**Product**
A tall, key-locked gun safe cabinet for the home, with a separately locked cartridge compartment. Buyers are hunters and sport shooters with up to three long guns.

**Must hold**
- Three guns, 1,000–1,200 mm long, 5 kg each, barrels up to 40 mm across
- 30 kg of kit, at most 10 kg on one level
- 15 kg of cartridges in boxes up to 130 mm tall
- To hand on opening: magazines, oil and small parts (2 kg in any one place), and two cleaning rods up to 8 mm thick

**Size and mass**
- At most 400 mm wide, 350 mm deep and 1,600 mm high, key out
- At most 50 kg, for two people on stairs

**Security**
- No burglary grade claimed; main lock to EN 1300 class A
- The locked door stays in with its hinges cut
- 3 kN of sideways prising at the lock edge does not free it
- Hand saws and drills are hindered
- Cartridge door, shut: 50 N pull

**Fixing**
- By the owner, from inside, to wall and floor, with M10 anchors and 30 mm washers
- Each wall fixing point holds 15 kN, about what the anchor holds in concrete

**Use**
- Main key: at most 1 N·m, and it cannot be taken out while unlocked
- Door opens at least 100 degrees, and takes 150 N at its free edge when open
- Dry indoor rooms, ten years without visible rust; no fire rating

**Business**
- 1,200 a year
- Works cost at most €140
- Maker: a regional metalworking firm that cuts, presses, folds, machines, joins and paints. Suppliers offer castings, mouldings, plating, heat treatment, textiles, foams, locks and hardware.

## Design

## What the loads say

The open door sets two cases. At 90 degrees its free edge is 251 mm in front of the cabinet, so 150 N there gives about 150 × 0.27 = 40 N·m about the front feet, and the door's own 15 kg adds about 19 N·m. The body, roughly 30 kg, resists with 30 × 9.81 × 0.16 = 47 N·m. It tips, so anchoring is part of the design.

The second case is a push past the door's stop. The leaf meets the frame 22.5 mm from the hinge axis and the push acts at 265 mm, so the contact carries 150 × 265 / 22.5 = 1.8 kN. The pins carry about 1.6 kN, nearly all on one pin if the push is at a corner.

## Fitting guns and kit into 400 mm

Guns stand side by side, butts front to back. A 44 mm notch mouth and an 18 mm web give a 62 mm pitch, so three need 186 mm. That leaves a 154.5 mm column for kit, with the cartridge locker at its top.

| Option | At the brief's limits | Result |
|---|---|---|
| Shelves beside guns | 350 mm wide, 1,412 mm high | chosen |
| Shelves above guns | 1,260 + 3 × 250 = 2,010 mm | over 1,600 mm |
| 3 mm body sheet | 1.54 m² × 1.5 mm more = 18 kg; 60 kg in all | over 50 kg |
| 1.5 mm body, 2 mm door leaf and base plate | 43.6 kg | chosen |
| Outside hinges | cutting them frees that edge unless fixed bolts are added | rejected |
| Hidden pins and a folded lip | the lip holds without the pins | chosen |
| Press tools | if €40,000 over 3,600 cabinets, €11 each | too much of €140 |

The gun bay is 1,394 mm high above its mat. The foam barrel rest sits 1,002 to 1,042 mm above the mat and holds by a magnet, so it can be lowered for the shortest guns.

The load bends the floor beside the feet, too much for 1.5 mm sheet alone. A flat 2 mm base plate, spot welded under the bottom panel, shares the bending. A 2 mm bottom panel would also be strong enough, but its sill ends in a 7 mm lip, and the usual 12 mm die needs about 8.5 mm.

## Keeping the door in

The hinge axis lies 21 mm inside the leaf's edge and 14 mm behind its face. The leaf's edge folds back, then outward, and sits behind the hinge jamb, which it overlaps by 14 mm. With both pins cut, this lip still holds.

At the lock edge, three 25 mm bolts move on one carrier. A 15 mm stroke puts them 10 mm behind the jamb and draws them 5 mm clear of its lip, 3.7 mm on the door's arc. Each bolt turns freely, so a saw tends to roll it.

Prising sideways bends the jamb. A 2 mm brace closes it into a tube, which raises its estimated yield load from 2.5 to 4.5 kN. After 6.5 mm of movement the groove's lip also catches the door's rim.

A hardened 3 mm plate under the lock covers the mechanism, the tongue and the tongue's screws. One bit of the key is 3 mm longer than the other. After half a turn it no longer matches the keyhole, so the key stays in and serves as the door handle.

## Hinges that go in from inside

The door stands on a bronze thrust washer, chosen to equalise the 2.5 mm end gaps. Pins 9.8 mm in diameter pass from sleeves in the door into sockets in head and sill. An M5 screw crosses each pin. It must back out 9 mm to free the pin, and the cover stops it after about 4 mm.

## Wall fixings

A 30 mm washer shears one 1.5 mm sheet at about π × 30 × 1.5 × 80 MPa = 11 kN, below the 15 kN asked. The top and bottom panels therefore turn in 95 mm behind the back, which doubles the sheet to 23 kN. The four wall holes line up with the door opening.

## Shelves and locker

A shelf is a 1 mm tray with 12 mm lips. With 100 N at mid-span its stress is 100 × 130 / 4 / 87 mm³ = 37 MPa, against at least 140 MPa yield for DC01. The locker divides its load: 100 N on the floor, 50 N on a shelf.

## Making 1,200 a year

| Pieces | Material | Process and what it asks |
|---|---|---|
| Body panels, ledges, locker strike | DC01, 1.5 mm | laser, press brake, weld, powder coat; 20 mm laps for spot welds, mitred fronts |
| Door leaf, jamb brace, base plate, locker door, rod brackets | DC01, 2 mm | laser, brake (the base plate stays flat), powder coat; leaf, brace and base plate welded; bend reliefs |
| Stile and rails in the door | DC01, 1.5 mm | the same; open sections that weld to the leaf |
| Divider, shelves, locker panels, cover, pockets, door tray | DC01, 1 mm | laser, brake, powder coat; slots wider than sheet plus coat |
| Carrier | DC01, 2 mm | laser, brake, zinc plate; slots with running play |
| Sockets, sleeves, studs | S235 | turned, welded in; bores and threads masked |
| Lock mount | S235, 6 mm | laser, tapped, welded in |
| Bolts, locker pin | 11SMnPb30 | turned; chrome or zinc |
| Hinge pins | C45 | turned, drilled, hardened, zinc plated |
| Drill plate | C45, 3 mm | laser, oil hardened, blackened |
| Keyhole trim | stainless 304 | laser, polished |
| Mats; barrel rest; data plate | felt; foam; PET | die cut; routed; die cut |

Locks, keys, feet, thrust washer, magnet, clips and screws are bought. The main lock has the standard 66.7 × 41.3 mm fixing pattern.

## Order of assembly

1. Spot weld the base plate under the bottom panel. Weld the body with its sockets, brace, divider, ledges and locker panels. Weld the door frame to the leaf.
2. Grind and powder coat body and door separately.
3. Fit feet, mats, shelves, barrel rest and locker door.
4. Fit drill plate, carrier, bolts and lock, and try the stroke.
5. Stand the door on its washer, insert the pins and drive the cross screws.
6. Rivet the rod brackets to the cover, screw it on, hang the pockets and try every key.

## Check against the brief

| Target | Verdict |
|---|---|
| Three guns | room met: 1,316 mm high opening, 44 mm notch mouths. Floor strength to be tested: the 1.5 mm bottom panel alone would see an estimated 100 MPa beside a rear foot, 150 MPa if standing on two feet, over the 140 MPa yield. With the 2 mm base plate sharing the bending, the most is 150 × 2 × 1.5² / (1.5³ + 2³) = 59 MPa, in the plate |
| Kit, 10 kg a level | met, 37 MPa on three shelves |
| Cartridges | met: 145 mm or more per level; at most 124 MPa in the floor, taken as flat sheet |
| Items on the door | room met: two pockets, a tray and two 10 mm rod slots; 2 kg loads to be tested |
| Size | met: 350 × 304 × 1,412 mm |
| Mass | met: 43.6 kg specified, up to 45.6 kg estimated |
| Class A lock | met by purchase |
| Hinges cut | met by geometry, 14 mm overlap |
| 3 kN prising | to be tested; estimate 4.5 kN |
| Saw and drill | to be tested |
| Cartridge door, 50 N | met, 66 MPa in the strike |
| Wall fixing, 15 kN | to be tested; 23 kN in shear |
| Key torque | to be tested; 10 N × 7.5 mm = 0.08 N·m before lock friction |
| Key held while unlocked | met |
| Opening angle | met, 120 degrees |
| 150 N on open door | to be tested, above all at the corners |
| Ten years indoors | to be tested |
| €140 | open, as not costed; laser and brake work, plain DC01 and bought locks serve it, but material, labour, coating and bought parts must be priced before release |

Known trade-offs:
- The door stops on its jamb, which can mark the paint or dent. This stays open: the jamb needs a buffer or stiffener, sized for the 1.8 kN, which isn't in the model yet.
- The open door covers part of the gun bay, so the middle and right-hand guns go in at a slant.
- The bolts leave 475 mm of lock edge unbolted above and below. Prising with 3 kN at these ends has still to be worked out; if it frees the door, the outer bolts must move toward the corners.
- The hinge lip is not hemmed, and the hinge has no sideways adjustment.
- Floor anchors can count on the bottom panel only, about 11 kN; the base plate under it adds no more than its spot welds hold.
- The locker's cam yields at an estimated 260 N; it relies on the main door.
- Powder does not reach inside the bolt stile or the braced jamb, nor between the bottom panel and its base plate. For ten years without visible rust, zinc-coated sheet or cavity wax must be settled on for these places.

design.py (build123d, millimetres) builds the pieces and their assembly, and ends with product, the parts list, where each made piece names the folder of its shop programs. Its other words: bodies: what moves as one, the first standing still; joins: how the copies of a body hold; joints: a tree, each at 0 in the pose drawn; after: joints that move first; stops: copies that meet at the end of a range; loops: pins that close a linkage; order: each copy with the way it comes from, and how far; show: about six seconds of the product at work; stands: false if it is held, hung or bolted down; mounted: what a wall, door or bench holds; comes_out: pulls right out; slack: loose by nature, but captive; along: threaded on before the wire is fixed; carries: the load of its use; yearly: how many are made in a year; spec: the ratings, loads, sizes and flows of such a product; turn: leaves its place by turning. Part 1 of 2:

FILE: design.py
"""Key-locked steel gun cabinet. x runs to the right, y to the rear; door pieces are drawn as they lie when shut."""
from math import cos, radians, sin, tan

from build123d import *


# Body and door frame
W, D, H = 350, 300, 1400
WALL, THIN, LEAF = 1.5, 1, 2  # sheet thicknesses; every bend has an inside radius of one thickness
BEND = 2 * WALL
FLANGE, RELIEF = 20, 1  # laps for spot welds, and slits beside bends
BORDER, REVEAL, STEP = 30, 14, 12  # front flange, then a groove that takes the door's rim
LIP_Y = 8.5  # the groove's lip is kept low to clear the brake's punch
CLEAR = BORDER + STEP
JAMB_RETURN, JAMB_ANGLE = 14, 45  # reversed hinge jamb
BRACE_X, BRACE_ANGLE, BRACE_NOTCH = CLEAR - BEND - 1, 55, (20, 32)  # closes the lock-side jamb into a tube
STOP_END = 279  # the groove ends before the hinge
SILL_LUG = 26  # there head and sill run on as flat lugs
FOOT_D, FOOT_H, FOOT_R, FOOT_INSET = 26, 12, 4, 24  # the height takes in the base plate
FOOT_HOLE, FOOT_BARB = 7, 0.4  # a push-in foot with a split stem
FEET = [(x, y) for x in (FOOT_INSET, W - FOOT_INSET) for y in (FOOT_INSET, D - FOOT_INSET)]  # the rear pair
# The owner bolts it to the wall and floor with M10 anchors and 30 mm washers; loose, it would tip with the door open.
# Each wall bolt is in line with the door opening, and goes through the back and a lap of the top or bottom
ANCHOR_D, ANCHOR_XS, ANCHOR_Z, ANCHOR_LAP = 12, (60, 180), 70, 95
FLOOR_ANCHORS = [(x, 250) for x in (80, W - 80)]  # under the mats; the owner packs them to the feet's height
MID, FLOOR, CEILING, REAR = FOOT_H + H / 2, FOOT_H + WALL, FOOT_H + H - WALL, D - 2 * WALL

# Interior
DIVIDER_X, BAY_Y, DIVIDER_LIP = 156, 110, 14
BAY_W, BAY_D, BAY_X = DIVIDER_X - WALL, REAR - BAY_Y, (DIVIDER_X + WALL) / 2
SHELF_Y, SHELF_LIP, SHELF_Z, SHELF_PITCH = 125, 12, 270, 250
SHELF_ZS = [SHELF_Z + SHELF_PITCH * i for i in range(3)]
SHELF_D, SHELF_PLAY, HANG_HOLE, HANG_INSET = REAR - SHELF_Y - 1, 1.5, 4, 7
LEDGE_W, LEDGE_L = 12, 164
MAT_T, MAT_Y, MAT_PLAY, MAT_CORNER = 3, 32, 1, (32, 90)
REST_W, REST_D, REST_H, REST_Z = 188, 52, 40, 1018
REST_X, NOTCH_PITCH, NOTCH_W, NOTCH_D, NOTCH_R = (DIVIDER_X + THIN + W - WALL) / 2, 62, 26, 42, 12  # the rest's centre, then pitch, width, depth and corner radius of the notches
MOUTH_W, MOUTH_D, MOUTH_TAPER, FINGER_R = 44, 16, 8, 4  # each notch begins wide enough for side-by-side barrels
MAGNET_W, MAGNET_T = 150, 2

# Locker
LOCKER_Z, LOCKER_TOP, LOCKER_RAIL = 1052, 1360, 20
LOCKER_MID, LOCKER_H = (LOCKER_Z + LOCKER_TOP) / 2, LOCKER_TOP - LOCKER_Z
LOCKER_SHELF_Y, LOCKER_SHELF_Z, LOCKER_SHELF_LIP = 145, 1215, 10
LOCKER_PIVOT, LOCKER_OPEN, LOCKER_STOP = (136.5, 122), 58, 119.5
LOCKER_LEFT, LOCKER_RIGHT, EAR = 4, 152.5, 22
LOCKER_PIN_D, LOCKER_HOLE, NYLON_T = 6, 6.6, 1.6
LOCKER_PIN_TAIL, LOCKER_PIN_PLAY = 6, 2.5  # below the locker's floor, and under the top flange of its head
LOCKER_PIN_Z = LOCKER_Z - THIN - LOCKER_PIN_TAIL  # one rod through both ears
LOCKER_PIN_L = CEILING - THIN - LOCKER_PIN_PLAY - LOCKER_PIN_Z  # that flange stops it upward, and a clip inside the locker downward
LOCKER_GROOVE = (LOCKER_Z + NYLON_T + LEAF + 0.4 - LOCKER_PIN_Z, 5, 0.75)  # start, diameter, width for a DIN 6799 5 clip
LOCKER_DOOR_H = LOCKER_H - 2 * NYLON_T
CAM_X, CAM_REACH, CAM_W, CAM_T = 53, 42, 16, 3
CAM_HOLE, CAM_FLATS, BEZEL_H = 19, 16, 7  # the usual 19 mm cam lock, 16 across flats
CAM_Y, CAM_PLAY = 25, 1  # the lock's length, and the cam's play behind the strike
STRIKE_W, STRIKE_CATCH, STRIKE_D = 14, 30, CAM_Y - LEAF - CAM_PLAY
KEY_BLADE, KEY_EYE, EYE_D, RING_D, RING_WIRE = 18, 23, 4, 20, 1.2
EYE_PLAY = (EYE_D - RING_WIRE) / 2 - 0.05

# Door
GAP, END_GAP, RIM, CORNER_GAP = 2, 2.5, REVEAL, 0.2  # the thrust washer is picked to make the two end gaps equal
END_RIM = RIM - 1.5  # top and bottom rims stay off their grooves' floors, so that the door lands at the lock side only
HOOK = 16  # anti-pry lip that swings in behind the hinge jamb
LEAF_L, LEAF_R, LEAF_H = BORDER + GAP, W - BORDER - GAP, H - 2 * (BORDER + END_GAP)
PIVOT, DOOR_OPEN, LUG_R = (297, 14), 120, 10
BOX_L, BOX_R, BOX_H, DOOR_T = 49, 315, 1306, 50
BOX_X, INNER = (BOX_L + BOX_R) / 2, DOOR_T - THIN
STILE_L, STILE_W, RAIL_FLANGE = BOX_L + WALL, 44, 18
STILE_R = STILE_L + STILE_W
EDGE_INSET, EDGE_PITCH, END_INSET, END_PITCH = 11, 210, 9, 112
EDGE_SCREWS = [(BOX_L + EDGE_INSET, EDGE_PITCH * i) for i in range(-3, 4)]
END_SCREWS = [(BOX_X + END_PITCH * i, s * (BOX_H / 2 - END_INSET)) for s in (-1, 1) for i in (-1, 0, 1)]
COVER_SCREWS, PILOT_D = EDGE_SCREWS + END_SCREWS, 2.3
PIN_D, PIN_L, PIN_HEAD, PIN_BORE, PIN_HOLE = 9.8, 65, (14, 4), 10, 10.5  # hinge pins; each head seats on its sleeve
SEAT_PLAY, LEAD_IN = 0.2, 1  # sockets and sleeves are placed by cut holes before they are welded
SOCKET_D, SOCKET_PROUD = 16, 1  # it stands proud of the sill and centres the thrust washer
SOCKET_L = BORDER - WALL + SOCKET_PROUD
SLEEVE_D, SLEEVE_L, SPIGOT_D = 2 * (PIVOT[1] - LEAF), 30, 14  # it lies against the leaf and is welded along it
SLEEVE_Z = BOX_H / 2 - WALL
# The set screw goes right through its pin to the far side of the bore, and the cover keeps it from backing out
SET_SCREW_Z, SET_SCREW_L, SET_SCREW_TIP, CROSS_HOLE = 8, 35, 4.3, 5.5

# Boltwork: behind the cover, but for the bolts' noses
BOLT_D, BOLT_OUT, BOLT_PITCH, BOLT_PLAY, STROKE = 25, 17, 180, 1, 15
BOLT_ZS = [BOLT_PITCH * i for i in (-1, 0, 1)]
BOLT_Y, BOLT_HOLE, BOLT_CHAMFER = REVEAL + WALL + BOLT_PLAY + BOLT_D / 2, 25.5, 1.5
CARRIER_X, CARRIER_Y, CARRIER_W, CARRIER_H = STILE_R + 1, 15, 42, 400
BOLT_L, TAIL_D, TAIL_L, TAIL_HOLE = CARRIER_X - BOX_L + BOLT_OUT, 10, 6.5, 11.5
TAIL_GROOVE = (LEAF + 0.3, 8, 1.1)  # start, diameter, width for a DIN 6799 8 clip
GUIDE_X, GUIDE_ZS, GUIDE_D, GUIDE_NECK = CARRIER_X + 30, (-120, 120), 16, 10
FLOAT, OVERRUN = 0.5, 1  # the carrier floats on its studs, and its slots outreach the lock's throw at each end
GUIDE_SEAT, GUIDE_TOP, GUIDE_L, GUIDE_RELIEF = CARRIER_Y - LEAF - FLOAT, CARRIER_Y + FLOAT, 26, (4.6, 1.5)
LOCK_X, LOCK_L, LOCK_W, LOCK_T = CARRIER_X + CARRIER_W + STROKE + 1, 85, 60, 25
KEY_X, MOUNT_T, PLATE_T, PLATE_REACH = LOCK_X + 40, 6, 3, 45
LOCK_Y, LOCK_MID = LEAF + MOUNT_T + PLATE_T, LOCK_X + LOCK_L / 2 - KEY_X
LOCK_HOLES = [(LOCK_MID + x * 66.7 / 2, z * 41.3 / 2) for x in (-1, 1) for z in (-1, 1)]  # standard safe lock footprint
TONGUE_W, TONGUE_T, TONGUE_Y, TONGUE_OUT = 25, 12, CARRIER_Y + LEAF, 31
TONGUE_SCREWS = [(CARRIER_X + CARRIER_W - 8, z) for z in (-7.5, 7.5)]
BARREL_D, BARREL_Y, CRANK_D = 24, (LOCK_Y + 2, TONGUE_Y + TONGUE_T - 3), 4
STEM_D, BIT_W, BIT_T, BIT_L, KEY_L = 6, 18, 2.5, 10, 90
BIT_SHIFT = 1.5  # one bit is longer, so the key is trapped while the bolts are drawn, and pulls the door open
TRIM_D, TRIM_SCREWS = 40, [(x, 0) for x in (-13, 13)]

# Fittings on the cover
POCKET_X, POCKET_W, POCKET_D, POCKET_H, POCKET_ZS = 232, 126, 50, 56, (402, 102)
POCKET_SLOT, POCKET_SLOT_Y, POCKET_SLOT_Z, POCKET_HOLE = (12, 2), 21, 5.5, 3
RAIL_D, RAIL_H, RAIL_Z = 20, 21, -198
SLOT_W, SLOT_L = 2, 21
NECK, DROP, BARB, THROAT = 10, 8, 8, 1.8  # the hooks behind the slots
ROD_X, ROD_W, ROD_LEG, HANGER_Z, ROD_GUIDE_Z = 99, 50, 20, 264, -232
HANGER_D, PRONG_W, PRONG_L, PRONG_H = 30, 10, 21, 14
ROD_GUIDE_D, ROD_SLOT_Y, ROD_SLOT_L = 25, 15, 40
ROD_RIVETS, RIVET_HOLE = [(x, -12) for x in (-15, 15)], 4.3
RIVETS = [(ROD_X + x, top + z) for top in (HANGER_Z, ROD_GUIDE_Z) for x, z in ROD_RIVETS]
LABEL_X, LABEL_Z, LABEL_W, LABEL_H, LABEL_T = 190, 570, 100, 30, 0.3

CUT, KEEP = Mode.SUBTRACT, Mode.INTERSECT
UP = (Align.CENTER, Align.CENTER, Align.MIN)
DOWN = (Align.CENTER, Align.CENTER, Align.MAX)


def fold(plane, t, start, end, *points):
    """Extrudes a folded sheet, t thick, that lies to the left of a line through the points."""
    p = [Vector(q) for q in points]
    n = [(b - a).normalized().rotate(Axis.Z, 90) for a, b in zip(p, p[1:])]
    middle = [q + (a + b) * (t / 2 / (1 + a.dot(b))) for q, a, b in zip(p, n[:1] + n, n + n[-1:])]
    with BuildSketch(plane.offset(start)) as section:
        with BuildLine():
            FilletPolyline(*middle, radius=1.5 * t)
        trace(line_width=t)
    extrude(section.sketch, end - start, dir=plane.z_dir)


def block(x, y, z, mode=Mode.ADD):
    """A box between limits."""
    with Locations((min(x), min(y), min(z))):
        Box(*[abs(b - a) for a, b in (x, y, z)], align=Align.MIN, mode=mode)


def front(y=0):
    """A sketch plane seen from the front, y deep; it extrudes toward the viewer."""
    return Plane.XZ.offset(-y)


def holes(plane, d, points):
    with Locations(plane), Locations(*points):
        Hole(d / 2)


def end_flanges(x, h, depth):
    """Turns in the top and bottom of a door's face between the limits x, with a relief slit on each side."""
    for s in (-1, 1):
        block((x[0] - RELIEF, x[1] + RELIEF), (0, LEAF), (s * h, s * (h - 2 * LEAF - RELIEF)), CUT)
    fold(Plane.YZ, LEAF, *x, (depth, h), (0, h), (0, -h), (depth, -h))


def keyhole(play=1):
    with BuildSketch() as s:
        Circle((STEM_D + play) / 2)
        with Locations((0, BIT_SHIFT)):
            Rectangle(BIT_T + play, BIT_W + 2)
    return s.sketch


# ---- Body
ACROSS = Plane((0, 0, 0), x_dir=(0, 0, 1), z_dir=(-1, 0, 0))
FRAME = [(0, 0), (BORDER, 0), (BORDER, REVEAL), (CLEAR - WALL, REVEAL), (CLEAR - WALL, LIP_Y)]
OUTER_MITRE = [(BEND, 0), (BEND, BEND), (BORDER - BEND, BORDER - BEND)]  # steps across the bends are filled by the weld
GROOVE_MITRE = [(BORDER + WALL, BORDER + WALL), (CLEAR - BEND, CLEAR - BEND), (CLEAR, CLEAR - BEND)]


def side_panel(*jamb):
    """A side with its jamb and a lap behind the back, mitred at both ends."""
    end = [(0, 0), *OUTER_MITRE, (BORDER + WALL, BORDER - BEND), *GROOVE_MITRE]
    with BuildPart() as p:
        fold(Plane.XY, WALL, -H / 2, H / 2, (FLANGE, D), (0, D), *jamb)
        with BuildSketch(front()):
            Polygon(*[(x, z - H / 2) for x, z in end], *[(x, H / 2 - z) for x, z in end[::-1]], align=None)
        extrude(amount=-D, mode=KEEP)
    return p.part


def make_lock_side():
    return side_panel(*FRAME)


def make_jamb_brace():  # ties the edge of the jamb back to the side from floor to roof, and is notched for the bolts
    tip, h = (BRACE_X, REVEAL + WALL), H / 2 - WALL
    root = tip[1] + (BRACE_X - WALL) * tan(radians(BRACE_ANGLE))
    with BuildPart() as p:
        fold(Plane.XY, LEAF, -h, h, (WALL, root + FLANGE), (WALL, root), tip)
        with BuildSketch(Plane(Pos(*tip) * Rot(Z=-BRACE_ANGLE) * Rot(X=90))), Locations(*[(0, z) for z in BOLT_ZS]):
            RectangleRounded(2 * BRACE_NOTCH[0], BRACE_NOTCH[1], 4)
        extrude(amount=-LEAF, mode=CUT)
    return p.part


def make_hinge_side():
    a = radians(JAMB_ANGLE)
    tip = BORDER - BEND + BEND * (1 + cos(a)) / sin(a)
    with BuildPart() as p:
        add(side_panel((0, 0), (tip, 0), (tip - (JAMB_RETURN + BEND) * cos(a), (JAMB_RETURN + BEND) * sin(a))))
        for s in (-1, 1):
            block((BEND, CLEAR), (WALL, CLEAR), (s * H / 2, s * (H / 2 - BORDER + BEND)), CUT)
        mirror(about=Plane.YZ, mode=Mode.REPLACE)
    return p.part


def rear_lap():
    """The rear half of a floor, turned up behind the back between the sides' laps."""
    end = [*OUTER_MITRE[:2], (FLANGE, FLANGE), (FLANGE, ANCHOR_LAP)]
    with BuildPart() as p:
        fold(ACROSS, WALL, -W, 0, (ANCHOR_LAP, D), (0, D), (0, D / 2))
        with BuildSketch(front()):
            Polygon(*[(W - x, z) for x, z in end], *end[::-1], align=None)
        extrude(amount=-D, mode=KEEP)
        holes(front(), ANCHOR_D, [(x, ANCHOR_Z) for x in ANCHOR_XS])
    return p.part


def end_panel():
    """A floor with its sill, the lug for the hinge socket, and its rear lap."""
    end = [*OUTER_MITRE, (BORDER, BORDER - BEND), (BORDER, BORDER + WALL), *GROOVE_MITRE, (CLEAR, CLEAR)]
    with BuildPart() as p:
        fold(ACROSS, WALL, -W, 0, (0, D / 2), *FRAME)
        with BuildSketch(front()):
            Polygon(*[(W - x, z) for x, z in end], *end[::-1], align=None)
        extrude(amount=-D, mode=KEEP)
        for x in ((0, BORDER + WALL), (STOP_END, W)):
            block(x, (REVEAL - WALL, D), (WALL, CLEAR), CUT)
        block((STOP_END, W), (0, D), (BORDER, CLEAR), CUT)
        block((WALL, W - WALL), (BEND, D - BEND), (0, WALL))
        block((STOP_END, W - BORDER), (BEND, SILL_LUG), (BORDER - WALL, BORDER))
        block((STOP_END, STOP_END + 2), (REVEAL - BEND, D), (WALL, CLEAR), CUT)  # bend relief
        with Locations((*PIVOT, BORDER)):
            Hole((SOCKET_D + SEAT_PLAY) / 2, WALL)
        add(rear_lap())
    return p.part


def make_bottom():
    with BuildPart() as p:
        add(end_panel())
        holes(Plane.XY, FOOT_HOLE, FEET)
        holes(Plane.XY, ANCHOR_D, FLOOR_ANCHORS)
    return p.part


def make_base_plate():  # lies under the bottom, shares its bending and bears on the feet
    with BuildPart() as p:
        block((BEND, W - BEND), (BEND, D - BEND), (-LEAF, 0))
        fillet(p.edges().filter_by(Axis.Z), BEND)
        holes(Plane.XY, FOOT_HOLE + 1.5, FEET)  # the feet's barbs pass freely and catch in the bottom
        holes(Plane.XY, ANCHOR_D, FLOOR_ANCHORS)
    return p.part


def make_top():
    return mirror(end_panel(), Plane.XY)


def make_back():  # it lies inside the laps of the four other panels, between their bends
    with BuildPart() as p:
        Box(W - 2 * BEND, WALL, H - 2 * BEND, align=(Align.CENTER, Align.MIN, Align.CENTER))
        holes(front(), ANCHOR_D, [(x - W / 2, s * (H / 2 - ANCHOR_Z)) for x in ANCHOR_XS for s in (-1, 1)])
    return p.part


def make_foot():
    r, h, grip = FOOT_HOLE / 2, FOOT_H - LEAF, LEAF + WALL
    with BuildPart() as p:
        with BuildSketch():
            Circle(FOOT_D / 2)
        extrude(amount=-h, taper=2)
        fillet(p.edges().sort_by(Axis.Z)[0], FOOT_R)
        Cylinder(r + 1.5, h / 2, align=DOWN, mode=CUT)
        with Locations((0, 0, grip)):
            Cylinder(r - 0.1, grip + h / 2, align=DOWN)
            Cone(r + FOOT_BARB, r - 0.5, MAT_T, align=UP)
        with Locations((0, 0, -h / 2)):
            Cylinder(r - 1.3, FOOT_H, align=UP, mode=CUT)
            with PolarLocations(0, 2, angular_range=180):
                Box(FOOT_HOLE + 2, 1.5, FOOT_H, align=UP, mode=CUT)
    return p.part


def make_hinge_socket():
    with BuildPart() as p:
        Cylinder(SOCKET_D / 2, SOCKET_L, align=UP)
        with Locations((0, 0, SOCKET_L)):
            CounterSinkHole(PIN_BORE / 2, PIN_BORE / 2 + LEAD_IN, counter_sink_angle=90)
    return p.part


# ---- Interior
def make_divider():
    with BuildPart() as p:
        fold(Plane.XY, THIN, 0, CEILING - FLOOR, (THIN - DIVIDER_LIP, 0), (THIN, 0), (THIN, BAY_D - THIN), (FLANGE, BAY_D - THIN))
        block((-DIVIDER_LIP, THIN), (0, 2 * THIN), (LOCKER_Z - LOCKER_RAIL - FLOOR, H), CUT)
        for z in ((0, ANCHOR_LAP), (CEILING - FLOOR - ANCHOR_LAP, H)):  # room for the wall bolts' washers
            block((0, FLANGE), (BAY_D - 2 * THIN - RELIEF, BAY_D), z, CUT)
    return p.part


def make_shelf():
    half = BAY_W / 2 - SHELF_PLAY
    with BuildPart() as p:
        fold(Plane.YZ, THIN, -half, half, (SHELF_D, -SHELF_LIP), (SHELF_D, 0), (0, 0), (0, -SHELF_LIP))
        holes(front(), HANG_HOLE, [(s * (half - HANG_INSET), -HANG_INSET) for s in (-1, 1)])  # to hang it in the coating line
    return p.part


def make_ledge():
    with BuildPart() as p:
        fold(Plane.XZ, WALL, -LEDGE_L / 2, LEDGE_L / 2, (LEDGE_W, 0), (0, 0), (0, -FLANGE))
    return p.part


def mat(left, right):
    """Felt for one bay, cut to clear the jamb's brace and the stem of the rear foot."""
    with BuildPart() as p:
        with BuildSketch() as s:
            with Locations((left + MAT_PLAY, MAT_Y)):
                Rectangle(right - left - 2 * MAT_PLAY, REAR - THIN - MAT_PLAY - MAT_Y, align=Align.MIN)
            with Locations((DIVIDER_X + THIN - DIVIDER_LIP / 2 - 1, BAY_Y + THIN / 2)):
                Rectangle(DIVIDER_LIP + 2, 5, mode=CUT)
            Rectangle(*MAT_CORNER, align=Align.MIN, mode=CUT)
            fillet(s.vertices(), 1)
        extrude(amount=MAT_T)
        holes(Plane.XY, 10, [(x, y) for x, y in FEET if y > MAT_Y])
    return p.part


def make_shelf_bay_mat():
    return mat(WALL, DIVIDER_X)


def make_gun_bay_mat():
    return mat(DIVIDER_X + THIN, W - WALL)


def make_barrel_rest():
    side = [(MOUTH_W / 2, 0), (MOUTH_W / 2, MOUTH_D), (NOTCH_W / 2, MOUTH_D + MOUTH_TAPER), (NOTCH_W / 2, NOTCH_D)]
    with BuildSketch() as notch:
        Polygon(*side, *[(-x, y) for x, y in side[::-1]], align=None)
        fillet(notch.vertices().filter_by_position(Axis.Y, MOUTH_D, NOTCH_D), NOTCH_R)
    with BuildPart() as p:
        with BuildSketch() as s:
            Rectangle(REST_W, REST_D, align=(Align.CENTER, Align.MAX))
            with Locations((0, -REST_D)), GridLocations(NOTCH_PITCH, 0, 3, 1):
                add(notch.sketch, mode=CUT)
            fillet(s.vertices().group_by(Axis.Y)[0], FINGER_R)
        extrude(amount=REST_H)
    return p.part


def make_magnetic_strip():
    with BuildPart() as p:
        block((-MAGNET_W / 2, MAGNET_W / 2), (-MAGNET_T, 0), (0, REST_H))
    return p.part


# ---- Locker
def welded_shelf(depth, lip):
    """A shelf with a front lip, and two side flanges for spot welds."""
    with BuildPart() as p:
        fold(Plane.YZ, THIN, 2 * THIN, BAY_W - 2 * THIN, (depth, 0), (0, 0), (0, -lip))
        fold(Plane.XZ, THIN, -depth, -2 * THIN, (BAY_W, -FLANGE), (BAY_W, 0), (0, 0), (0, -FLANGE))
        block((0, BAY_W), (0, THIN), (-lip, -2 * THIN))
    return p.part


def make_locker_floor():
    with BuildPart() as p:
        add(welded_shelf(BAY_D, LOCKER_RAIL))
        holes(Plane.XY, LOCKER_HOLE, [(LOCKER_PIVOT[0] - WALL, LOCKER_PIVOT[1] - BAY_Y)])
    return p.part


def make_locker_shelf():
    return welded_shelf(REAR - LOCKER_SHELF_Y, LOCKER_SHELF_LIP)


def make_locker_head():
    h = CEILING - LOCKER_TOP
    with BuildPart() as p:
        fold(Plane.YZ, THIN, 0, BAY_W, (FLANGE, h), (0, h), (0, 0), (LOCKER_RAIL, 0))
        with Locations((LOCKER_PIVOT[0] - WALL, LOCKER_PIVOT[1] - BAY_Y, 0)):
            Hole(LOCKER_HOLE / 2, THIN)
    return p.part

def make_locker_strike():  # the door shuts on its front leg, and the cam turns behind its rear leg
    with BuildPart() as p:
        fold(Plane.XY, WALL, 1, LOCKER_H - 1, (STRIKE_CATCH, STRIKE_D), (0, STRIKE_D), (0, 0), (STRIKE_W, 0))
    return p.part


def make_locker_door():
    h, right = LOCKER_DOOR_H / 2, LOCKER_RIGHT - 2 * LEAF - RELIEF
    with BuildPart() as p:
        fold(Plane.XY, LEAF, -h, h, (LOCKER_LEFT, 0), (LOCKER_RIGHT, 0), (LOCKER_RIGHT, EAR))  # the return shields the pin's clip
        fillet(p.edges().filter_by(Axis.Y).group_by(Axis.X)[0], 2)
        end_flanges((right - EAR, right), h, EAR)  # pivot ears
        holes(Plane.XY, LOCKER_HOLE, [(LOCKER_PIVOT[0], LOCKER_PIVOT[1] - BAY_Y)])
        with BuildSketch(front()), Locations((CAM_X, 0)):
            Circle(CAM_HOLE / 2 + 0.2)
            Rectangle(CAM_FLATS + 0.4, 2 * CAM_HOLE, mode=KEEP)
        extrude(amount=-LEAF, mode=CUT)
    return p.part

def groove(z, d, width):
    """Turns a groove of root diameter d from z upward."""
    with BuildSketch(Plane.XZ) as s, Locations((d / 2, z)):
        Rectangle(d, width, align=Align.MIN)
    revolve(s.sketch, Axis.Z, mode=CUT)


def make_locker_pin():
    with BuildPart() as p:
        Cylinder(LOCKER_PIN_D / 2, LOCKER_PIN_L, align=UP)
        chamfer(p.edges().filter_by(GeomType.CIRCLE), 0.5)
        groove(*LOCKER_GROOVE)
    return p.part


def make_cam_lock_body():
    with BuildPart() as p:
        Cylinder(CAM_HOLE / 2, CAM_Y - 0.2, align=DOWN)
        Box(CAM_FLATS, CAM_HOLE, CAM_Y, align=DOWN, mode=KEEP)
        Cone(11.5, 9, BEZEL_H, align=UP)
        with Locations((0, 0, BEZEL_H)):
            CounterBoreHole(6.05, 7.05, 2)
    return p.part


def make_cam_lock_barrel():
    with BuildPart() as p:
        with Locations((0, 0, BEZEL_H)):
            Cylinder(7, 1.95, align=DOWN)
            Cylinder(6, BEZEL_H + CAM_Y, align=DOWN)
            Box(6, 6, BEZEL_H + CAM_Y + CAM_T - 0.1, align=DOWN)
            Box(2.1, 8.1, KEY_BLADE, align=DOWN, mode=CUT)
        with Locations((0, 0, -CAM_Y - CAM_T)):
            Cylinder(2, 9.5, align=UP, mode=CUT)
    return p.part


def make_cam():
    with BuildPart() as p:
        with BuildSketch(), Locations((-CAM_REACH, 0)):
            RectangleRounded(CAM_REACH + CAM_W / 2, CAM_W, 4, align=(Align.MIN, Align.CENTER))
        extrude(amount=-CAM_T)
        Box(6.1, 6.1, CAM_T, align=DOWN, mode=CUT)
    return p.part


def make_locker_key():
    edge = [(1, -KEY_BLADE), (4, 6 - KEY_BLADE), (4, 0), (5.5, 0), (5.5, 5), (9, 5), (9, 19), (7, KEY_EYE + 4)]
    with BuildPart() as p:
        with BuildSketch(Plane.YZ) as s:
            Polygon(*edge, *[(-y, z) for y, z in edge[::-1]], align=None)
            fillet([v for v in s.vertices() if abs(v.X) > 6], 2)
        extrude(amount=1, both=True)
        holes(Plane.YZ, EYE_D, [(0, KEY_EYE)])
    return p.part


def make_key_ring():
    with BuildPart() as p:
        Torus(RING_D / 2, RING_WIRE / 2)
    return p.part


# ---- Door
def make_door_leaf():
    h, b = LEAF_H / 2, 2 * LEAF
    with BuildPart() as p:
        fold(Plane.XY, LEAF, -h, h, (LEAF_L, RIM), (LEAF_L, 0), (LEAF_R, 0), (LEAF_R, RIM), (LEAF_R + HOOK, RIM))
        fillet(p.edges().filter_by(Axis.Y).group_by(Axis.X)[-1], 4)
        end_flanges((LEAF_L + b + RELIEF, LEAF_R - b - RELIEF), h, END_RIM)
        for s in (-1, 1):  # the rims meet at all four corners, which are welded shut with their slits and ground round; the beads are left out
            block((LEAF_L + LEAF + CORNER_GAP, LEAF_R - LEAF - CORNER_GAP), (b + RELIEF, END_RIM), (s * h, s * (h - LEAF)))
        with BuildSketch(Plane.XY.offset(-h), Plane.XY.offset(h - LEAF)), Locations(PIVOT):
            Circle(LUG_R)
        extrude(amount=LEAF)
        holes(Plane.XY, PIN_HOLE, [PIVOT])
        with BuildSketch(front()), Locations((KEY_X, 0)):
            add(keyhole())
        extrude(amount=-LEAF, mode=CUT)
        holes(front(), PILOT_D, [(KEY_X + x, z) for x, z in TRIM_SCREWS])
    return p.part


def make_bolt_stile():  # a channel welded to the leaf; each bolt runs in both its walls
    with BuildPart() as p:
        fold(Plane.XY, WALL, -SLEEVE_Z, SLEEVE_Z, (STILE_R, LEAF), (STILE_R, INNER), (STILE_L, INNER), (STILE_L, LEAF))
        holes(Plane.YZ.offset(STILE_L), BOLT_HOLE, [(BOLT_Y, z) for z in BOLT_ZS])
        holes(front(), PILOT_D, [(x, z) for x, z in COVER_SCREWS if x < STILE_R])
        holes(front(), 9, [(x, z) for x, z in RIVETS if x < STILE_R])  # room for their heads
    return p.part


def make_bottom_rail():
    right = BOX_R - 2 * THIN
    with BuildPart() as p:
        fold(Plane.YZ, WALL, STILE_R, right, (LEAF, 0), (INNER, 0), (INNER, RAIL_FLANGE))
        block((STILE_L, STILE_R), (LEAF, INNER - BEND), (0, WALL))  # closes the end of the stile
        holes(Plane.XY, SPIGOT_D + SEAT_PLAY, [PIVOT])
        holes(front(), PILOT_D, [(x, z + BOX_H / 2) for x, z in END_SCREWS if x > STILE_R and z < 0])
    return p.part


def make_top_rail():
    return mirror(make_bottom_rail(), Plane.XY)


def make_hinge_sleeve():
    with BuildPart() as p:
        Cylinder(SLEEVE_D / 2, SLEEVE_L, align=UP)
        Cylinder(SPIGOT_D / 2, SLEEVE_L + WALL, align=UP)
        Hole(PIN_BORE / 2)
        with Locations((0, 0, SET_SCREW_Z)):
            Cylinder(2.5, SLEEVE_D, rotation=(-90, 0, 0), align=UP, mode=CUT)  # M5
    return p.part


def make_hinge_pin():
    with BuildPart() as p:
        Cylinder(PIN_HEAD[0] / 2, PIN_HEAD[1], align=DOWN)
        Cylinder(PIN_D / 2, PIN_L, align=UP)
        chamfer(p.edges().filter_by(GeomType.CIRCLE).sort_by(Axis.Z)[-1], LEAD_IN)
        holes(front(), CROSS_HOLE, [(0, SET_SCREW_Z)])
    return p.part


def make_door_cover():
    with BuildPart() as p:
        fold(Plane.XY, THIN, -BOX_H / 2, BOX_H / 2, (BOX_R, 2 * LEAF), (BOX_R, DOOR_T), (BOX_L, DOOR_T), (BOX_L, LEAF + 3))  # stops short of the stile's weld
        with BuildSketch(Plane.YZ.offset(BOX_L)), Locations(*[(0, z) for z in BOLT_ZS]):
            SlotCenterToCenter(2 * BOLT_Y, BOLT_D + 1.5)  # open toward the leaf, to drop over the bolts
        extrude(amount=THIN, mode=CUT)
        with BuildSketch(front(DOOR_T)), Locations(*[(POCKET_X, z + SLOT_L / 2 - NECK) for z in (*POCKET_ZS, RAIL_Z)]):
            with GridLocations(POCKET_W - THIN, 0, 2, 1):
                Rectangle(SLOT_W, SLOT_L)
        extrude(amount=THIN, mode=CUT)
        holes(front(), 3.8, COVER_SCREWS)
        holes(front(), RIVET_HOLE, RIVETS)
    return p.part


# ---- Boltwork
def make_bolt():
    start, d, width = TAIL_GROOVE
    with BuildPart() as p:
        Cylinder(BOLT_D / 2, BOLT_L, align=UP)
        Cylinder(TAIL_D / 2, TAIL_L, align=DOWN)
        chamfer(p.edges().filter_by(GeomType.CIRCLE).sort_by(Axis.Z)[-1], BOLT_CHAMFER)
        chamfer(p.edges().filter_by(GeomType.CIRCLE).sort_by(Axis.Z)[0], 0.5)
        groove(-start - width, d, width)
    return p.part


def make_carrier():  # an angle that moves the bolts together
    with BuildPart() as p:
        fold(Plane.XY, LEAF, -CARRIER_H / 2, CARRIER_H / 2, (CARRIER_X, BOLT_Y + BOLT_D / 2), (CARRIER_X, CARRIER_Y), (CARRIER_X + CARRIER_W, CARRIER_Y))
        holes(Plane.YZ.offset(CARRIER_X), TAIL_HOLE, [(BOLT_Y, z) for z in BOLT_ZS])
        holes(front(), 5.4, TONGUE_SCREWS)
        with BuildSketch(front(CARRIER_Y)), Locations(*[(GUIDE_X - STROKE / 2, z) for z in GUIDE_ZS]):
            SlotOverall(STROKE + GUIDE_NECK + 2 * OVERRUN, GUIDE_NECK + 2 * FLOAT)
        extrude(amount=-LEAF, mode=CUT)
    return p.part


def make_guide_stud():
    with BuildPart() as p:
        Cylinder(GUIDE_D / 2, GUIDE_SEAT, align=UP)
        Cylinder(GUIDE_NECK / 2, GUIDE_TOP, align=UP)
        Cylinder(3, GUIDE_L, align=UP)  # M6
        chamfer(p.edges().filter_by(GeomType.CIRCLE).sort_by(Axis.Z)[-1], 0.8)
        groove(GUIDE_TOP, *GUIDE_RELIEF)
    return p.part


def lock_plate(t, hole, reach=0):
    """The lock's footprint round the key's axis, drawn out by reach toward the bolts."""
    with BuildPart() as p:
        with BuildSketch(front()), Locations((LOCK_MID - reach / 2, 0)):
            RectangleRounded(LOCK_L + reach, LOCK_W, 5)
        extrude(amount=-t)
        holes(front(), hole, LOCK_HOLES)
    return p.part


def make_lock_mount():  # its keyway leads the bit from the leaf to the drill plate
    with BuildPart() as p:
        add(lock_plate(MOUNT_T, 6))  # M6
        with BuildSketch(front()):
            add(keyhole(play=2))
        extrude(amount=-MOUNT_T, mode=CUT)
        holes(front(), 7, TRIM_SCREWS)  # room for their tips
    return p.part


def make_drill_plate():  # hardened and clamped under the lock, it also covers the tongue and its screws
    with BuildPart() as p:
        add(lock_plate(PLATE_T, 6.6, PLATE_REACH))
        with BuildSketch(front()) as s:
            add(keyhole())
            fillet(s.vertices(), 1)
        extrude(amount=-PLATE_T, mode=CUT)
    return p.part


def make_lock_case():  # a bought unit, without its levers and springs
    nose, w = LOCK_X - KEY_X, (-TONGUE_W / 2 - 0.1, TONGUE_W / 2 + 0.1)
    with BuildPart() as p:
        with Locations((0, LOCK_Y, 0)):
            add(lock_plate(LOCK_T, 6.6))
        block((nose, nose + STROKE + 5), (TONGUE_Y - 0.1, TONGUE_Y + TONGUE_T + 0.1), w, CUT)
        block((nose, STROKE + 5), (BARREL_Y[1] - 0.1, TONGUE_Y + TONGUE_T + 0.1), w, CUT)
        with BuildSketch(front(BARREL_Y[0])):
            Circle(BARREL_D / 2 + 0.05)
        extrude(amount=BARREL_Y[0] - BARREL_Y[1], mode=CUT)
        with BuildSketch(front()):
            add(keyhole())
        extrude(amount=-BARREL_Y[0], mode=CUT)
    return p.part


def make_lock_tongue():  # the lock's bolt, with two holes for the carrier
    nose, w = LOCK_X - KEY_X, (-TONGUE_W / 2, TONGUE_W / 2)
    with BuildPart() as p:
        block((nose - TONGUE_OUT, nose + 4), (TONGUE_Y, TONGUE_Y + TONGUE_T), w)
        block((nose, 4), (BARREL_Y[1], TONGUE_Y + TONGUE_T), w)
        with BuildSketch(front()), Locations((-STROKE / 2, STROKE / 4)):
            SlotCenterToCenter(STROKE / 2, CRANK_D + 0.1, rotation=90)
        extrude(amount=-DOOR_T, mode=CUT)
        holes(front(), 4.5, [(x - KEY_X, z) for x, z in TONGUE_SCREWS])
    return p.part


def make_lock_barrel():
    with BuildPart() as p:
        with BuildSketch(front(BARREL_Y[0])):
            Circle(BARREL_D / 2)
        extrude(amount=BARREL_Y[0] - BARREL_Y[1] + 0.1)
        with BuildSketch(front(BARREL_Y[0])), Locations((-STROKE / 2, 0)):
            Circle(CRANK_D / 2)
        extrude(amount=BARREL_Y[0] - TONGUE_Y - TONGUE_T)
        with BuildSketch(front(BARREL_Y[0])):
            Circle(STEM_D / 2 + 0.1)
            Rectangle(BIT_T + 0.2, BIT_W + 2 * BIT_SHIFT + 0.4)
        extrude(amount=-BIT_L, mode=CUT)
    return p.part


def make_safe_key():  # a double-bit key, which is also the door's handle
    with BuildPart() as p:
        Cylinder(STEM_D / 2, KEY_L - 22, align=UP)
        with Locations((0, BIT_SHIFT)):
            Box(BIT_T, BIT_W, BIT_L - 0.2, align=UP)
        chamfer(p.faces().sort_by(Axis.Z)[0].edges(), 0.8)
        with BuildSketch(Plane.YZ), Locations((0, KEY_L - 13)):
            RectangleRounded(34, 26, 10)
        extrude(amount=1.5, both=True)
        holes(Plane.YZ, 6, [(0, KEY_L - 7)])
    return p.part


def make_keyhole_trim():
    with BuildPart() as p:
        with BuildSketch():
            Circle(TRIM_D / 2)
            add(keyhole(), mode=CUT)
        extrude(amount=WALL)
        holes(Plane.XY, 3.4, TRIM_SCREWS)
    return p.part


# ---- Fittings on the cover
def tray(depth, height):
    """A U of sheet whose ends hook into the cover's slots, with a floor folded in from its front."""
    w, b = POCKET_W / 2, 2 * THIN
    with BuildPart() as p:
        fold(Plane.XY, THIN, -height, 0, (w, -BARB), (w, depth), (-w, depth), (-w, -BARB))
        block((-w, w), (-THROAT, 0), (-height, -NECK), CUT)
        block((-w, w), (-BARB, 0), (-height, -NECK - DROP), CUT)
        block((-w, w), (depth - b, depth), (-height, b - height), CUT)
        fold(Plane.YZ, THIN, b - w, w - b, (0.5, -height), (depth, -height), (depth, 2 * b - height))
    return p.part


def make_pocket():
    w, d, h = POCKET_W / 2, POCKET_D, POCKET_H
    with BuildPart() as p:
        add(tray(d, h))
        for plane, x in ((front(d / 2), 0), (Plane.YZ, POCKET_SLOT_Y)):
            with BuildSketch(plane), Locations((x, POCKET_SLOT_Z - h)):
                Rectangle(*POCKET_SLOT)
            extrude(amount=w, both=True, mode=CUT)
        holes(Plane.YZ, POCKET_HOLE, [(POCKET_HOLE + THIN, POCKET_HOLE + THIN - h)])
    return p.part


def make_door_rail():
    return tray(RAIL_D, RAIL_H)


def make_rod_hanger():
    with BuildPart() as p:
        fold(Plane.YZ, LEAF, -ROD_W / 2, ROD_W / 2, (HANGER_D, PRONG_H), (HANGER_D, 0), (0, 0), (0, -ROD_LEG))
        with BuildSketch(), Locations((0, HANGER_D)), GridLocations(2 * PRONG_W, 0, 2, 1):
            SlotOverall(2 * PRONG_L, PRONG_W, rotation=90)
        extrude(amount=PRONG_H, both=True, mode=CUT)
        for ends in (-1, 0):
            fillet(p.edges().filter_by(Axis.Y).group_by(Axis.Z)[ends], 2)
        holes(front(), RIVET_HOLE, ROD_RIVETS)
    return p.part


def make_rod_guide():
    with BuildPart() as p:
        fold(Plane.YZ, LEAF, -ROD_W / 2, ROD_W / 2, (ROD_GUIDE_D, 0), (0, 0), (0, -ROD_LEG))
        with BuildSketch(), Locations((0, ROD_SLOT_Y)):
            SlotOverall(ROD_SLOT_L, PRONG_W)
        extrude(amount=-LEAF, mode=CUT)
        fillet(p.edges().filter_by(Axis.Z).group_by(Axis.Y)[-1] + p.edges().filter_by(Axis.Y).group_by(Axis.Z)[0], 2)
        holes(front(), RIVET_HOLE, ROD_RIVETS)
    return p.part


def make_data_plate():
    with BuildPart() as p:
        with BuildSketch():
            RectangleRounded(LABEL_W, LABEL_H, 1)
        extrude(amount=LABEL_T)
    return p.part


# ---- Standard parts
def screw(d, length, head_d, head_h):
    with BuildPart() as p:
        Cylinder(head_d / 2, head_h, align=UP)
        fillet(p.edges().sort_by(Axis.Z)[-1], 0.6 * head_h)
        Cylinder(d / 2, length, align=DOWN)
        with Locations((0, 0, head_h)), PolarLocations(0, 2, angular_range=180):
            Box(0.8 * d, 0.2 * d, head_h / 2, align=DOWN, mode=CUT)
    return p.part


def set_screw(d, length):
    with BuildPart() as p:
        Cylinder(d / 2, length, align=DOWN)
    return p.part


def washer(bore, outside, t):
    with BuildPart() as p:
        Cylinder(outside / 2, t, align=UP)
        Hole(bore / 2)
    return p.part


def nut(d, flats, h):
    with BuildPart() as p:
        with BuildSketch():
            RegularPolygon(flats / 2, 6, major_radius=False)
        extrude(amount=h)
        Hole(d / 2)
    return p.part


def clinch_nut():
    with BuildPart() as p:
        Cylinder(7.9 / 2, 2, align=UP)
        Cylinder(5.4 / 2, 0.9, align=DOWN)
        Hole(2)
    return p.part


def e_clip(d, outside, t):
    with BuildPart() as p:
        add(washer(d, outside, t))
        block((0, outside), (-0.42 * d, 0.42 * d), (0, t), CUT)
    return p.part


def rivet(d, grip):
    with BuildPart() as p:
        with Locations((0, 0, -grip / 2)):
            Cylinder(0.875 * d, grip + 1.2 * d)
            fillet(p.edges().filter_by(GeomType.CIRCLE), 0.59 * d)
        groove(-grip, d, grip)
    return p.part


# ---- Places
def swung(pivot, angle):
    return Pos(*pivot) * Rot(Z=angle) * Pos(*pivot).inverse()


OUTWARD, INWARD = Rot(X=90), Rot(X=-90)
DOOR = swung(PIVOT, DOOR_OPEN) * Pos(Z=MID)
LOCK = DOOR * Pos(KEY_X)
LOCKER = swung(LOCKER_PIVOT, LOCKER_OPEN) * Pos(0, BAY_Y, LOCKER_MID)
CAM = LOCKER * Pos(CAM_X) * OUTWARD
RING = CAM * Pos(0, -EYE_PLAY - RING_D / 2, BEZEL_H + KEY_EYE)
ENDS = (Rot(Y=180), Rot())  # lower, upper
HINGES = [DOOR * Pos(*PIVOT) * end * Pos(Z=SLEEVE_Z - SLEEVE_L) for end in ENDS]
BOLTS = [DOOR * Pos(CARRIER_X, BOLT_Y, z) * Rot(Y=-90) for z in BOLT_ZS]
GUIDES = [DOOR * Pos(GUIDE_X, LEAF, z) * INWARD for z in GUIDE_ZS]
LEDGES = [Pos(x, SHELF_Y + SHELF_D / 2, z - THIN) * Rot(Z=a) for x, a in ((WALL, 0), (DIVIDER_X, 180)) for z in SHELF_ZS]

if __name__ == "__main__":
    small_screw = screw(2.9, 6.5, 5.5, 2.4)
    assembly = Compound(children=[
        Pos(Z=MID) * make_lock_side(),  # Lock side-1
        Pos(Z=MID) * make_jamb_brace(),  # Jamb brace-1
        Pos(W, 0, MID) * make_hinge_side(),  # Hinge side-1
        Pos(W / 2, REAR, MID) * make_back(),  # Back-1
        Pos(Z=FOOT_H) * make_bottom(),  # Bottom-1
        Pos(Z=FOOT_H) * make_base_plate(),  # Base plate-1
        Pos(Z=FOOT_H + H) * make_top(),  # Top-1
        *[Pos(*PIVOT, z) * end * make_hinge_socket() for z, end in zip((FLOOR, CEILING), ENDS[::-1])],  # Hinge socket
        *[Pos(x, y, FOOT_H - LEAF) * make_foot() for x, y in FEET],  # Foot
        Pos(DIVIDER_X, BAY_Y, FLOOR) * make_divider(),  # Divider-1
        *[place * make_ledge() for place in LEDGES],  # Ledge
        *[Pos(BAY_X, SHELF_Y, z) * make_shelf() for z in SHELF_ZS],  # Shelf
        Pos(Z=FLOOR) * make_shelf_bay_mat(),  # Shelf bay mat-1
        Pos(Z=FLOOR) * make_gun_bay_mat(),  # Gun bay mat-1
        Pos(REST_X, REAR, REST_Z) * make_magnetic_strip(),  # Magnetic strip-1

        Pos(REST_X, REAR - MAGNET_T, REST_Z) * make_barrel_rest(),  # Barrel rest-1
        Pos(WALL, BAY_Y, LOCKER_Z) * make_locker_floor(),  # Locker floor-1
        Pos(WALL, LOCKER_SHELF_Y, LOCKER_SHELF_Z) * make_locker_shelf(),  # Locker shelf-1
        Pos(WALL, BAY_Y, LOCKER_TOP) * make_locker_head(),  # Locker head-1
        Pos(WALL, BAY_Y + LEAF, LOCKER_Z) * make_locker_strike(),  # Locker strike-1
        LOCKER * make_locker_door(),  # Locker door-1
        Pos(*LOCKER_PIVOT, LOCKER_PIN_Z) * make_locker_pin(),  # Locker pin-1
        Pos(*LOCKER_PIVOT, LOCKER_Z) * washer(6.4, 12, NYLON_T),  # Locker washer-1
        Pos(*LOCKER_PIVOT, LOCKER_PIN_Z + LOCKER_GROOVE[0]) * e_clip(5, 11, 0.7),  # Locker clip-1
        CAM * make_cam_lock_body(),  # Cam lock body-1
        CAM * make_cam_lock_barrel(),  # Cam lock barrel-1

        CAM * Pos(Z=-LEAF - 4) * nut(CAM_HOLE, 22, 4),  # Cam lock nut-1
        CAM * Pos(Z=-CAM_Y) * make_cam(),  # Cam-1
        CAM * Pos(Z=-CAM_Y - CAM_T) * Rot(X=180) * screw(4, 8, 8, 3.1),  # Cam screw-1
        CAM * Pos(Z=BEZEL_H) * make_locker_key(),  # Locker key-1
        RING * make_key_ring(),  # Key ring-1
        RING * Pos(Y=-RING_D / 2 - EYE_PLAY - KEY_EYE) * INWARD * make_locker_key(),  # Locker key-2
        DOOR * make_door_leaf(),  # Door leaf-1
        DOOR * make_bolt_stile(),  # Bolt stile-1
        DOOR * Pos(Z=-BOX_H / 2) * make_bottom_rail(),  # Bottom rail-1
        DOOR * Pos(Z=BOX_H / 2) * make_top_rail(),  # Top rail-1
        *[place * make_hinge_sleeve() for place in HINGES],  # Hinge sleeve
        *[place * make_hinge_pin() for place in HINGES],  # Hinge pin
        *[place * Pos(0, SET_SCREW_L - SET_SCREW_TIP, SET_SCREW_Z) * INWARD * set_screw(5, SET_SCREW_L) for place in HINGES],  # Set screw
        Pos(*PIVOT, FOOT_H + BORDER) * washer(SOCKET_D + SEAT_PLAY, 24, END_GAP),  # Thrust washer-1
        *[place * make_guide_stud() for place in GUIDES],  # Guide stud
        *[place * Pos(Z=GUIDE_TOP) * washer(6.4, 18, 1.6) for place in GUIDES],  # Guide washer
        *[place * Pos(Z=GUIDE_TOP + 1.6) * nut(6, 10, 7) for place in GUIDES],  # Guide nut
        DOOR * make_carrier(),  # Carrier-1
        *[place * make_bolt() for place in BOLTS],  # Bolt
        *[place * Pos(Z=-TAIL_GROOVE[0] - 1) * Rot(Z=-90) * e_clip(8, 16, 1) for place in BOLTS],  # Bolt clip
        *[DOOR * Pos(x, CARRIER_Y, z) * OUTWARD * clinch_nut() for x, z in TONGUE_SCREWS],  # Clinch nut
        *[DOOR * Pos(x, TONGUE_Y + TONGUE_T, z) * INWARD * screw(4, 16, 7.6, 2.2) for x, z in TONGUE_SCREWS],  # Tongue screw
        LOCK * Pos(Y=LEAF) * make_lock_mount(),  # Lock mount-1
        LOCK * Pos(Y=LEAF + MOUNT_T) * make_drill_plate(),  # Drill plate-1
        LOCK * make_lock_case(),  # Lock case-1
        LOCK * make_lock_tongue(),  # Lock tongue-1
        LOCK * make_lock_barrel(),  # Lock barrel-1
        *[LOCK * Pos(x, LOCK_Y + LOCK_T, z) * INWARD * washer(6.4, 12, 1.6) for x, z in LOCK_HOLES],  # Lock washer
        *[LOCK * Pos(x, LOCK_Y + LOCK_T + 1.6, z) * INWARD * screw(6, 35, 10.5, 3.3) for x, z in LOCK_HOLES],  # Lock screw
        LOCK * Pos(Y=BARREL_Y[0] + BIT_L) * OUTWARD * make_safe_key(),  # Safe key-1
        LOCK * OUTWARD * make_keyhole_trim(),  # Keyhole trim-1
        *[LOCK * Pos(x, -WALL, z) * OUTWARD * small_screw for x, z in TRIM_SCREWS],  # Trim screw
        DOOR * make_door_cover(),  # Door cover-1
        *[DOOR * Pos(x, DOOR_T, z) * INWARD * small_screw for x, z in COVER_SCREWS],  # Cover screw
        *[DOOR * Pos(POCKET_X, DOOR_T, z) * make_pocket() for z in POCKET_ZS],  # Pocket
        DOOR * Pos(POCKET_X, DOOR_T, RAIL_Z) * make_door_rail(),  # Door rail-1
        DOOR * Pos(ROD_X, DOOR_T, HANGER_Z) * make_rod_hanger(),  # Rod hanger-1
        DOOR * Pos(ROD_X, DOOR_T, ROD_GUIDE_Z) * make_rod_guide(),  # Rod guide-1
        *[DOOR * Pos(x, DOOR_T + LEAF, z) * INWARD * rivet(4, LEAF + THIN) for x, z in RIVETS],  # Rivet
        DOOR * Pos(LABEL_X, DOOR_T, LABEL_Z) * INWARD * make_data_plate(),  # Data plate-1
    ])


def at(place, *point):
    return list((place * Pos(*point)).position)


def way(place, *vector):
    return list((place * Pos(*vector)).position - place.position)


def copies(name, last, first=1):
    return [f"{name}-{i}" for i in range(first, last + 1)]


def made(material, finish, *names):
    return {name: {"folder": name.lower().replace(" ", "_"), "material": material, "finish": finish} for name in names}


def put(names, direction, travel):
    return {"put": names, "from": direction, "travel": travel}


GREY = "#9a9ca0 paint"
DOOR_X, DOOR_Y, DOOR_OUT, DOOR_EDGE = way(DOOR, 1, 0, 0), way(DOOR, 0, 1, 0), way(DOOR, 0, -1, 0), way(DOOR, -1, 0, 0)
CAM_OUT, CAM_IN = way(CAM, 0, 0, 1), way(CAM, 0, 0, -1)
ABOVE, BELOW, LEFT, RIGHT, AHEAD, BEHIND = [0, 0, 1], [0, 0, -1], [-1, 0, 0], [1, 0, 0], [0, -1, 0], [0, 1, 0]
SAFE_LOCK = {"bought": "lever safe lock, class A, 85 x 60 x 25, 15 mm throw", "material": "zinc", "finish": "zinc steel"}
CAM_LOCK = {"bought": "wafer cam lock 19 x 25, quarter turn", "material": "zinc", "finish": "chrome"}

product = {
    "name": "Gun safe cabinet",
    "yearly": 1200,
    "pieces": {
        **made("steel DC01", GREY, "Lock side", "Hinge side", "Back", "Bottom", "Base plate", "Top", "Divider", "Ledge", "Shelf", "Locker floor", "Locker shelf",
               "Locker head", "Locker strike", "Locker door", "Door leaf", "Bolt stile", "Bottom rail", "Top rail", "Door cover", "Pocket", "Door rail",
               "Rod hanger", "Rod guide", "Jamb brace"),
        **made("mild steel S235", GREY, "Hinge socket", "Hinge sleeve", "Guide stud", "Lock mount"),
        **made("steel DC01", "zinc steel", "Carrier"),
        **made("free-cutting steel 11SMnPb30", "chrome", "Bolt"),
        **made("free-cutting steel 11SMnPb30", "zinc steel", "Locker pin"),
        **made("steel C45", "zinc steel", "Hinge pin"),
        **made("steel C45", "blackened steel", "Drill plate"),
        **made("stainless steel 304", "stainless steel", "Keyhole trim"),
        **made("felt", "#1e1f22 felt", "Shelf bay mat", "Gun bay mat"),
        **made("foam", "#232323 foam", "Barrel rest"),
        **made("PET", "black plastic", "Data plate"),
        "Foot": {"bought": "push-in foot 26 x 10, for a 7 mm hole and 3.5 mm of sheet", "material": "PP", "finish": "#9a9aa2 plastic"},
        "Magnetic strip": {"bought": "flexible magnet strip 150 x 40 x 2", "material": "ferrite magnet", "finish": "black rubber", "grams": 46},
        "Lock case": {**SAFE_LOCK, "grams": 320},
        "Lock tongue": {**SAFE_LOCK, "grams": 90},
        "Lock barrel": {**SAFE_LOCK, "grams": 25},
        "Safe key": {"bought": "double-bit safe key, 90 mm", "material": "brass", "finish": "nickel", "grams": 32},
        "Cam lock body": {**CAM_LOCK, "threads": [{"male": True, "d": CAM_HOLE, "pitch": 1, "from": [0, 0, 0], "to": [0, 0, 1 - CAM_Y]}]},
        "Cam lock barrel": {**CAM_LOCK, "threads": [{"male": False, "d": 4, "pitch": 0.7, "from": [0, 0, -CAM_Y - CAM_T], "to": [0, 0, 9 - CAM_Y - CAM_T]}]},
        "Locker key": {"bought": "flat key, supplied with the cam lock", "material": "brass", "finish": "nickel"},
        "Cam lock nut": {"bought": "cam lock nut M19 x 1", "material": "steel", "finish": "zinc steel", "threads": [{"male": False, "d": CAM_HOLE, "pitch": 1, "from": [0, 0, 0], "to": [0, 0, 4]}]},
        "Cam": {"bought": "straight cam for cam lock, 42 x 16 x 3", "material": "steel", "finish": "zinc steel"},
        "Key ring": {"bought": "split key ring 20", "material": "spring steel", "finish": "nickel"},
        "Cover screw": {"bought": "TAPPING 2.9x6.5"},
        "Trim screw": {"bought": "TAPPING 2.9x6.5"},
        # the next four go in with thread locker, which has no join of its own
        "Cam screw": {"bought": "ISO7045 M4x8"},
        "Lock screw": {"bought": "ISO7380 M6x35"},
        "Tongue screw": {"bought": "ISO7380 M4x16"},
        "Set screw": {"bought": "ISO4026 M5x35"},
        "Clinch nut": {"bought": "CLINCH M4"},
        "Guide nut": {"bought": "ISO7040 M6"},  # self-locking; 2 N m, as it seats on the stud's narrow shoulder
        "Guide washer": {"bought": "large washer ISO 7093 M6, 18 x 1.6", "material": "steel", "finish": "zinc steel"},
        "Thrust washer": {"bought": "sintered bronze thrust washer 16 x 24 x 2.5", "material": "sintered bronze", "finish": "bronze"},
        "Lock washer": {"bought": "ISO7089 M6"},
        "Locker washer": {"bought": "NYLON M6"},
        "Locker clip": {"bought": "DIN6799 5"},
        "Bolt clip": {"bought": "DIN6799 8"},
        "Rivet": {"bought": "RIVET 4x3"},
    },
    "bodies": {
        "cabinet": [],
        "door": ["Door leaf-1", "Bolt stile-1", "Bottom rail-1", "Top rail-1", "Lock mount-1", "Drill plate-1", "Lock case-1", "Keyhole trim-1", "Door cover-1",
                 "Door rail-1", "Rod hanger-1", "Rod guide-1", "Data plate-1", *copies("Cover screw", 13), *copies("Lock screw", 4), *copies("Lock washer", 4), *copies("Rivet", 4),
                 *[c for name in ("Hinge sleeve", "Hinge pin", "Set screw", "Guide stud", "Guide washer", "Guide nut", "Trim screw", "Pocket") for c in copies(name, 2)]],
        "carrier": ["Carrier-1", "Lock tongue-1", *copies("Clinch nut", 2), *copies("Tongue screw", 2)],
        **{f"bolt {i}": [f"Bolt-{i}", f"Bolt clip-{i}"] for i in (1, 2, 3)},
        "lock barrel": ["Lock barrel-1"],
        "safe key": ["Safe key-1"],
        "locker door": ["Locker door-1", "Cam lock body-1", "Cam lock nut-1"],
        "cam": ["Cam lock barrel-1", "Cam-1", "Cam screw-1"],
        "locker key": ["Locker key-1", "Key ring-1"],
        "spare key": ["Locker key-2"],
    },
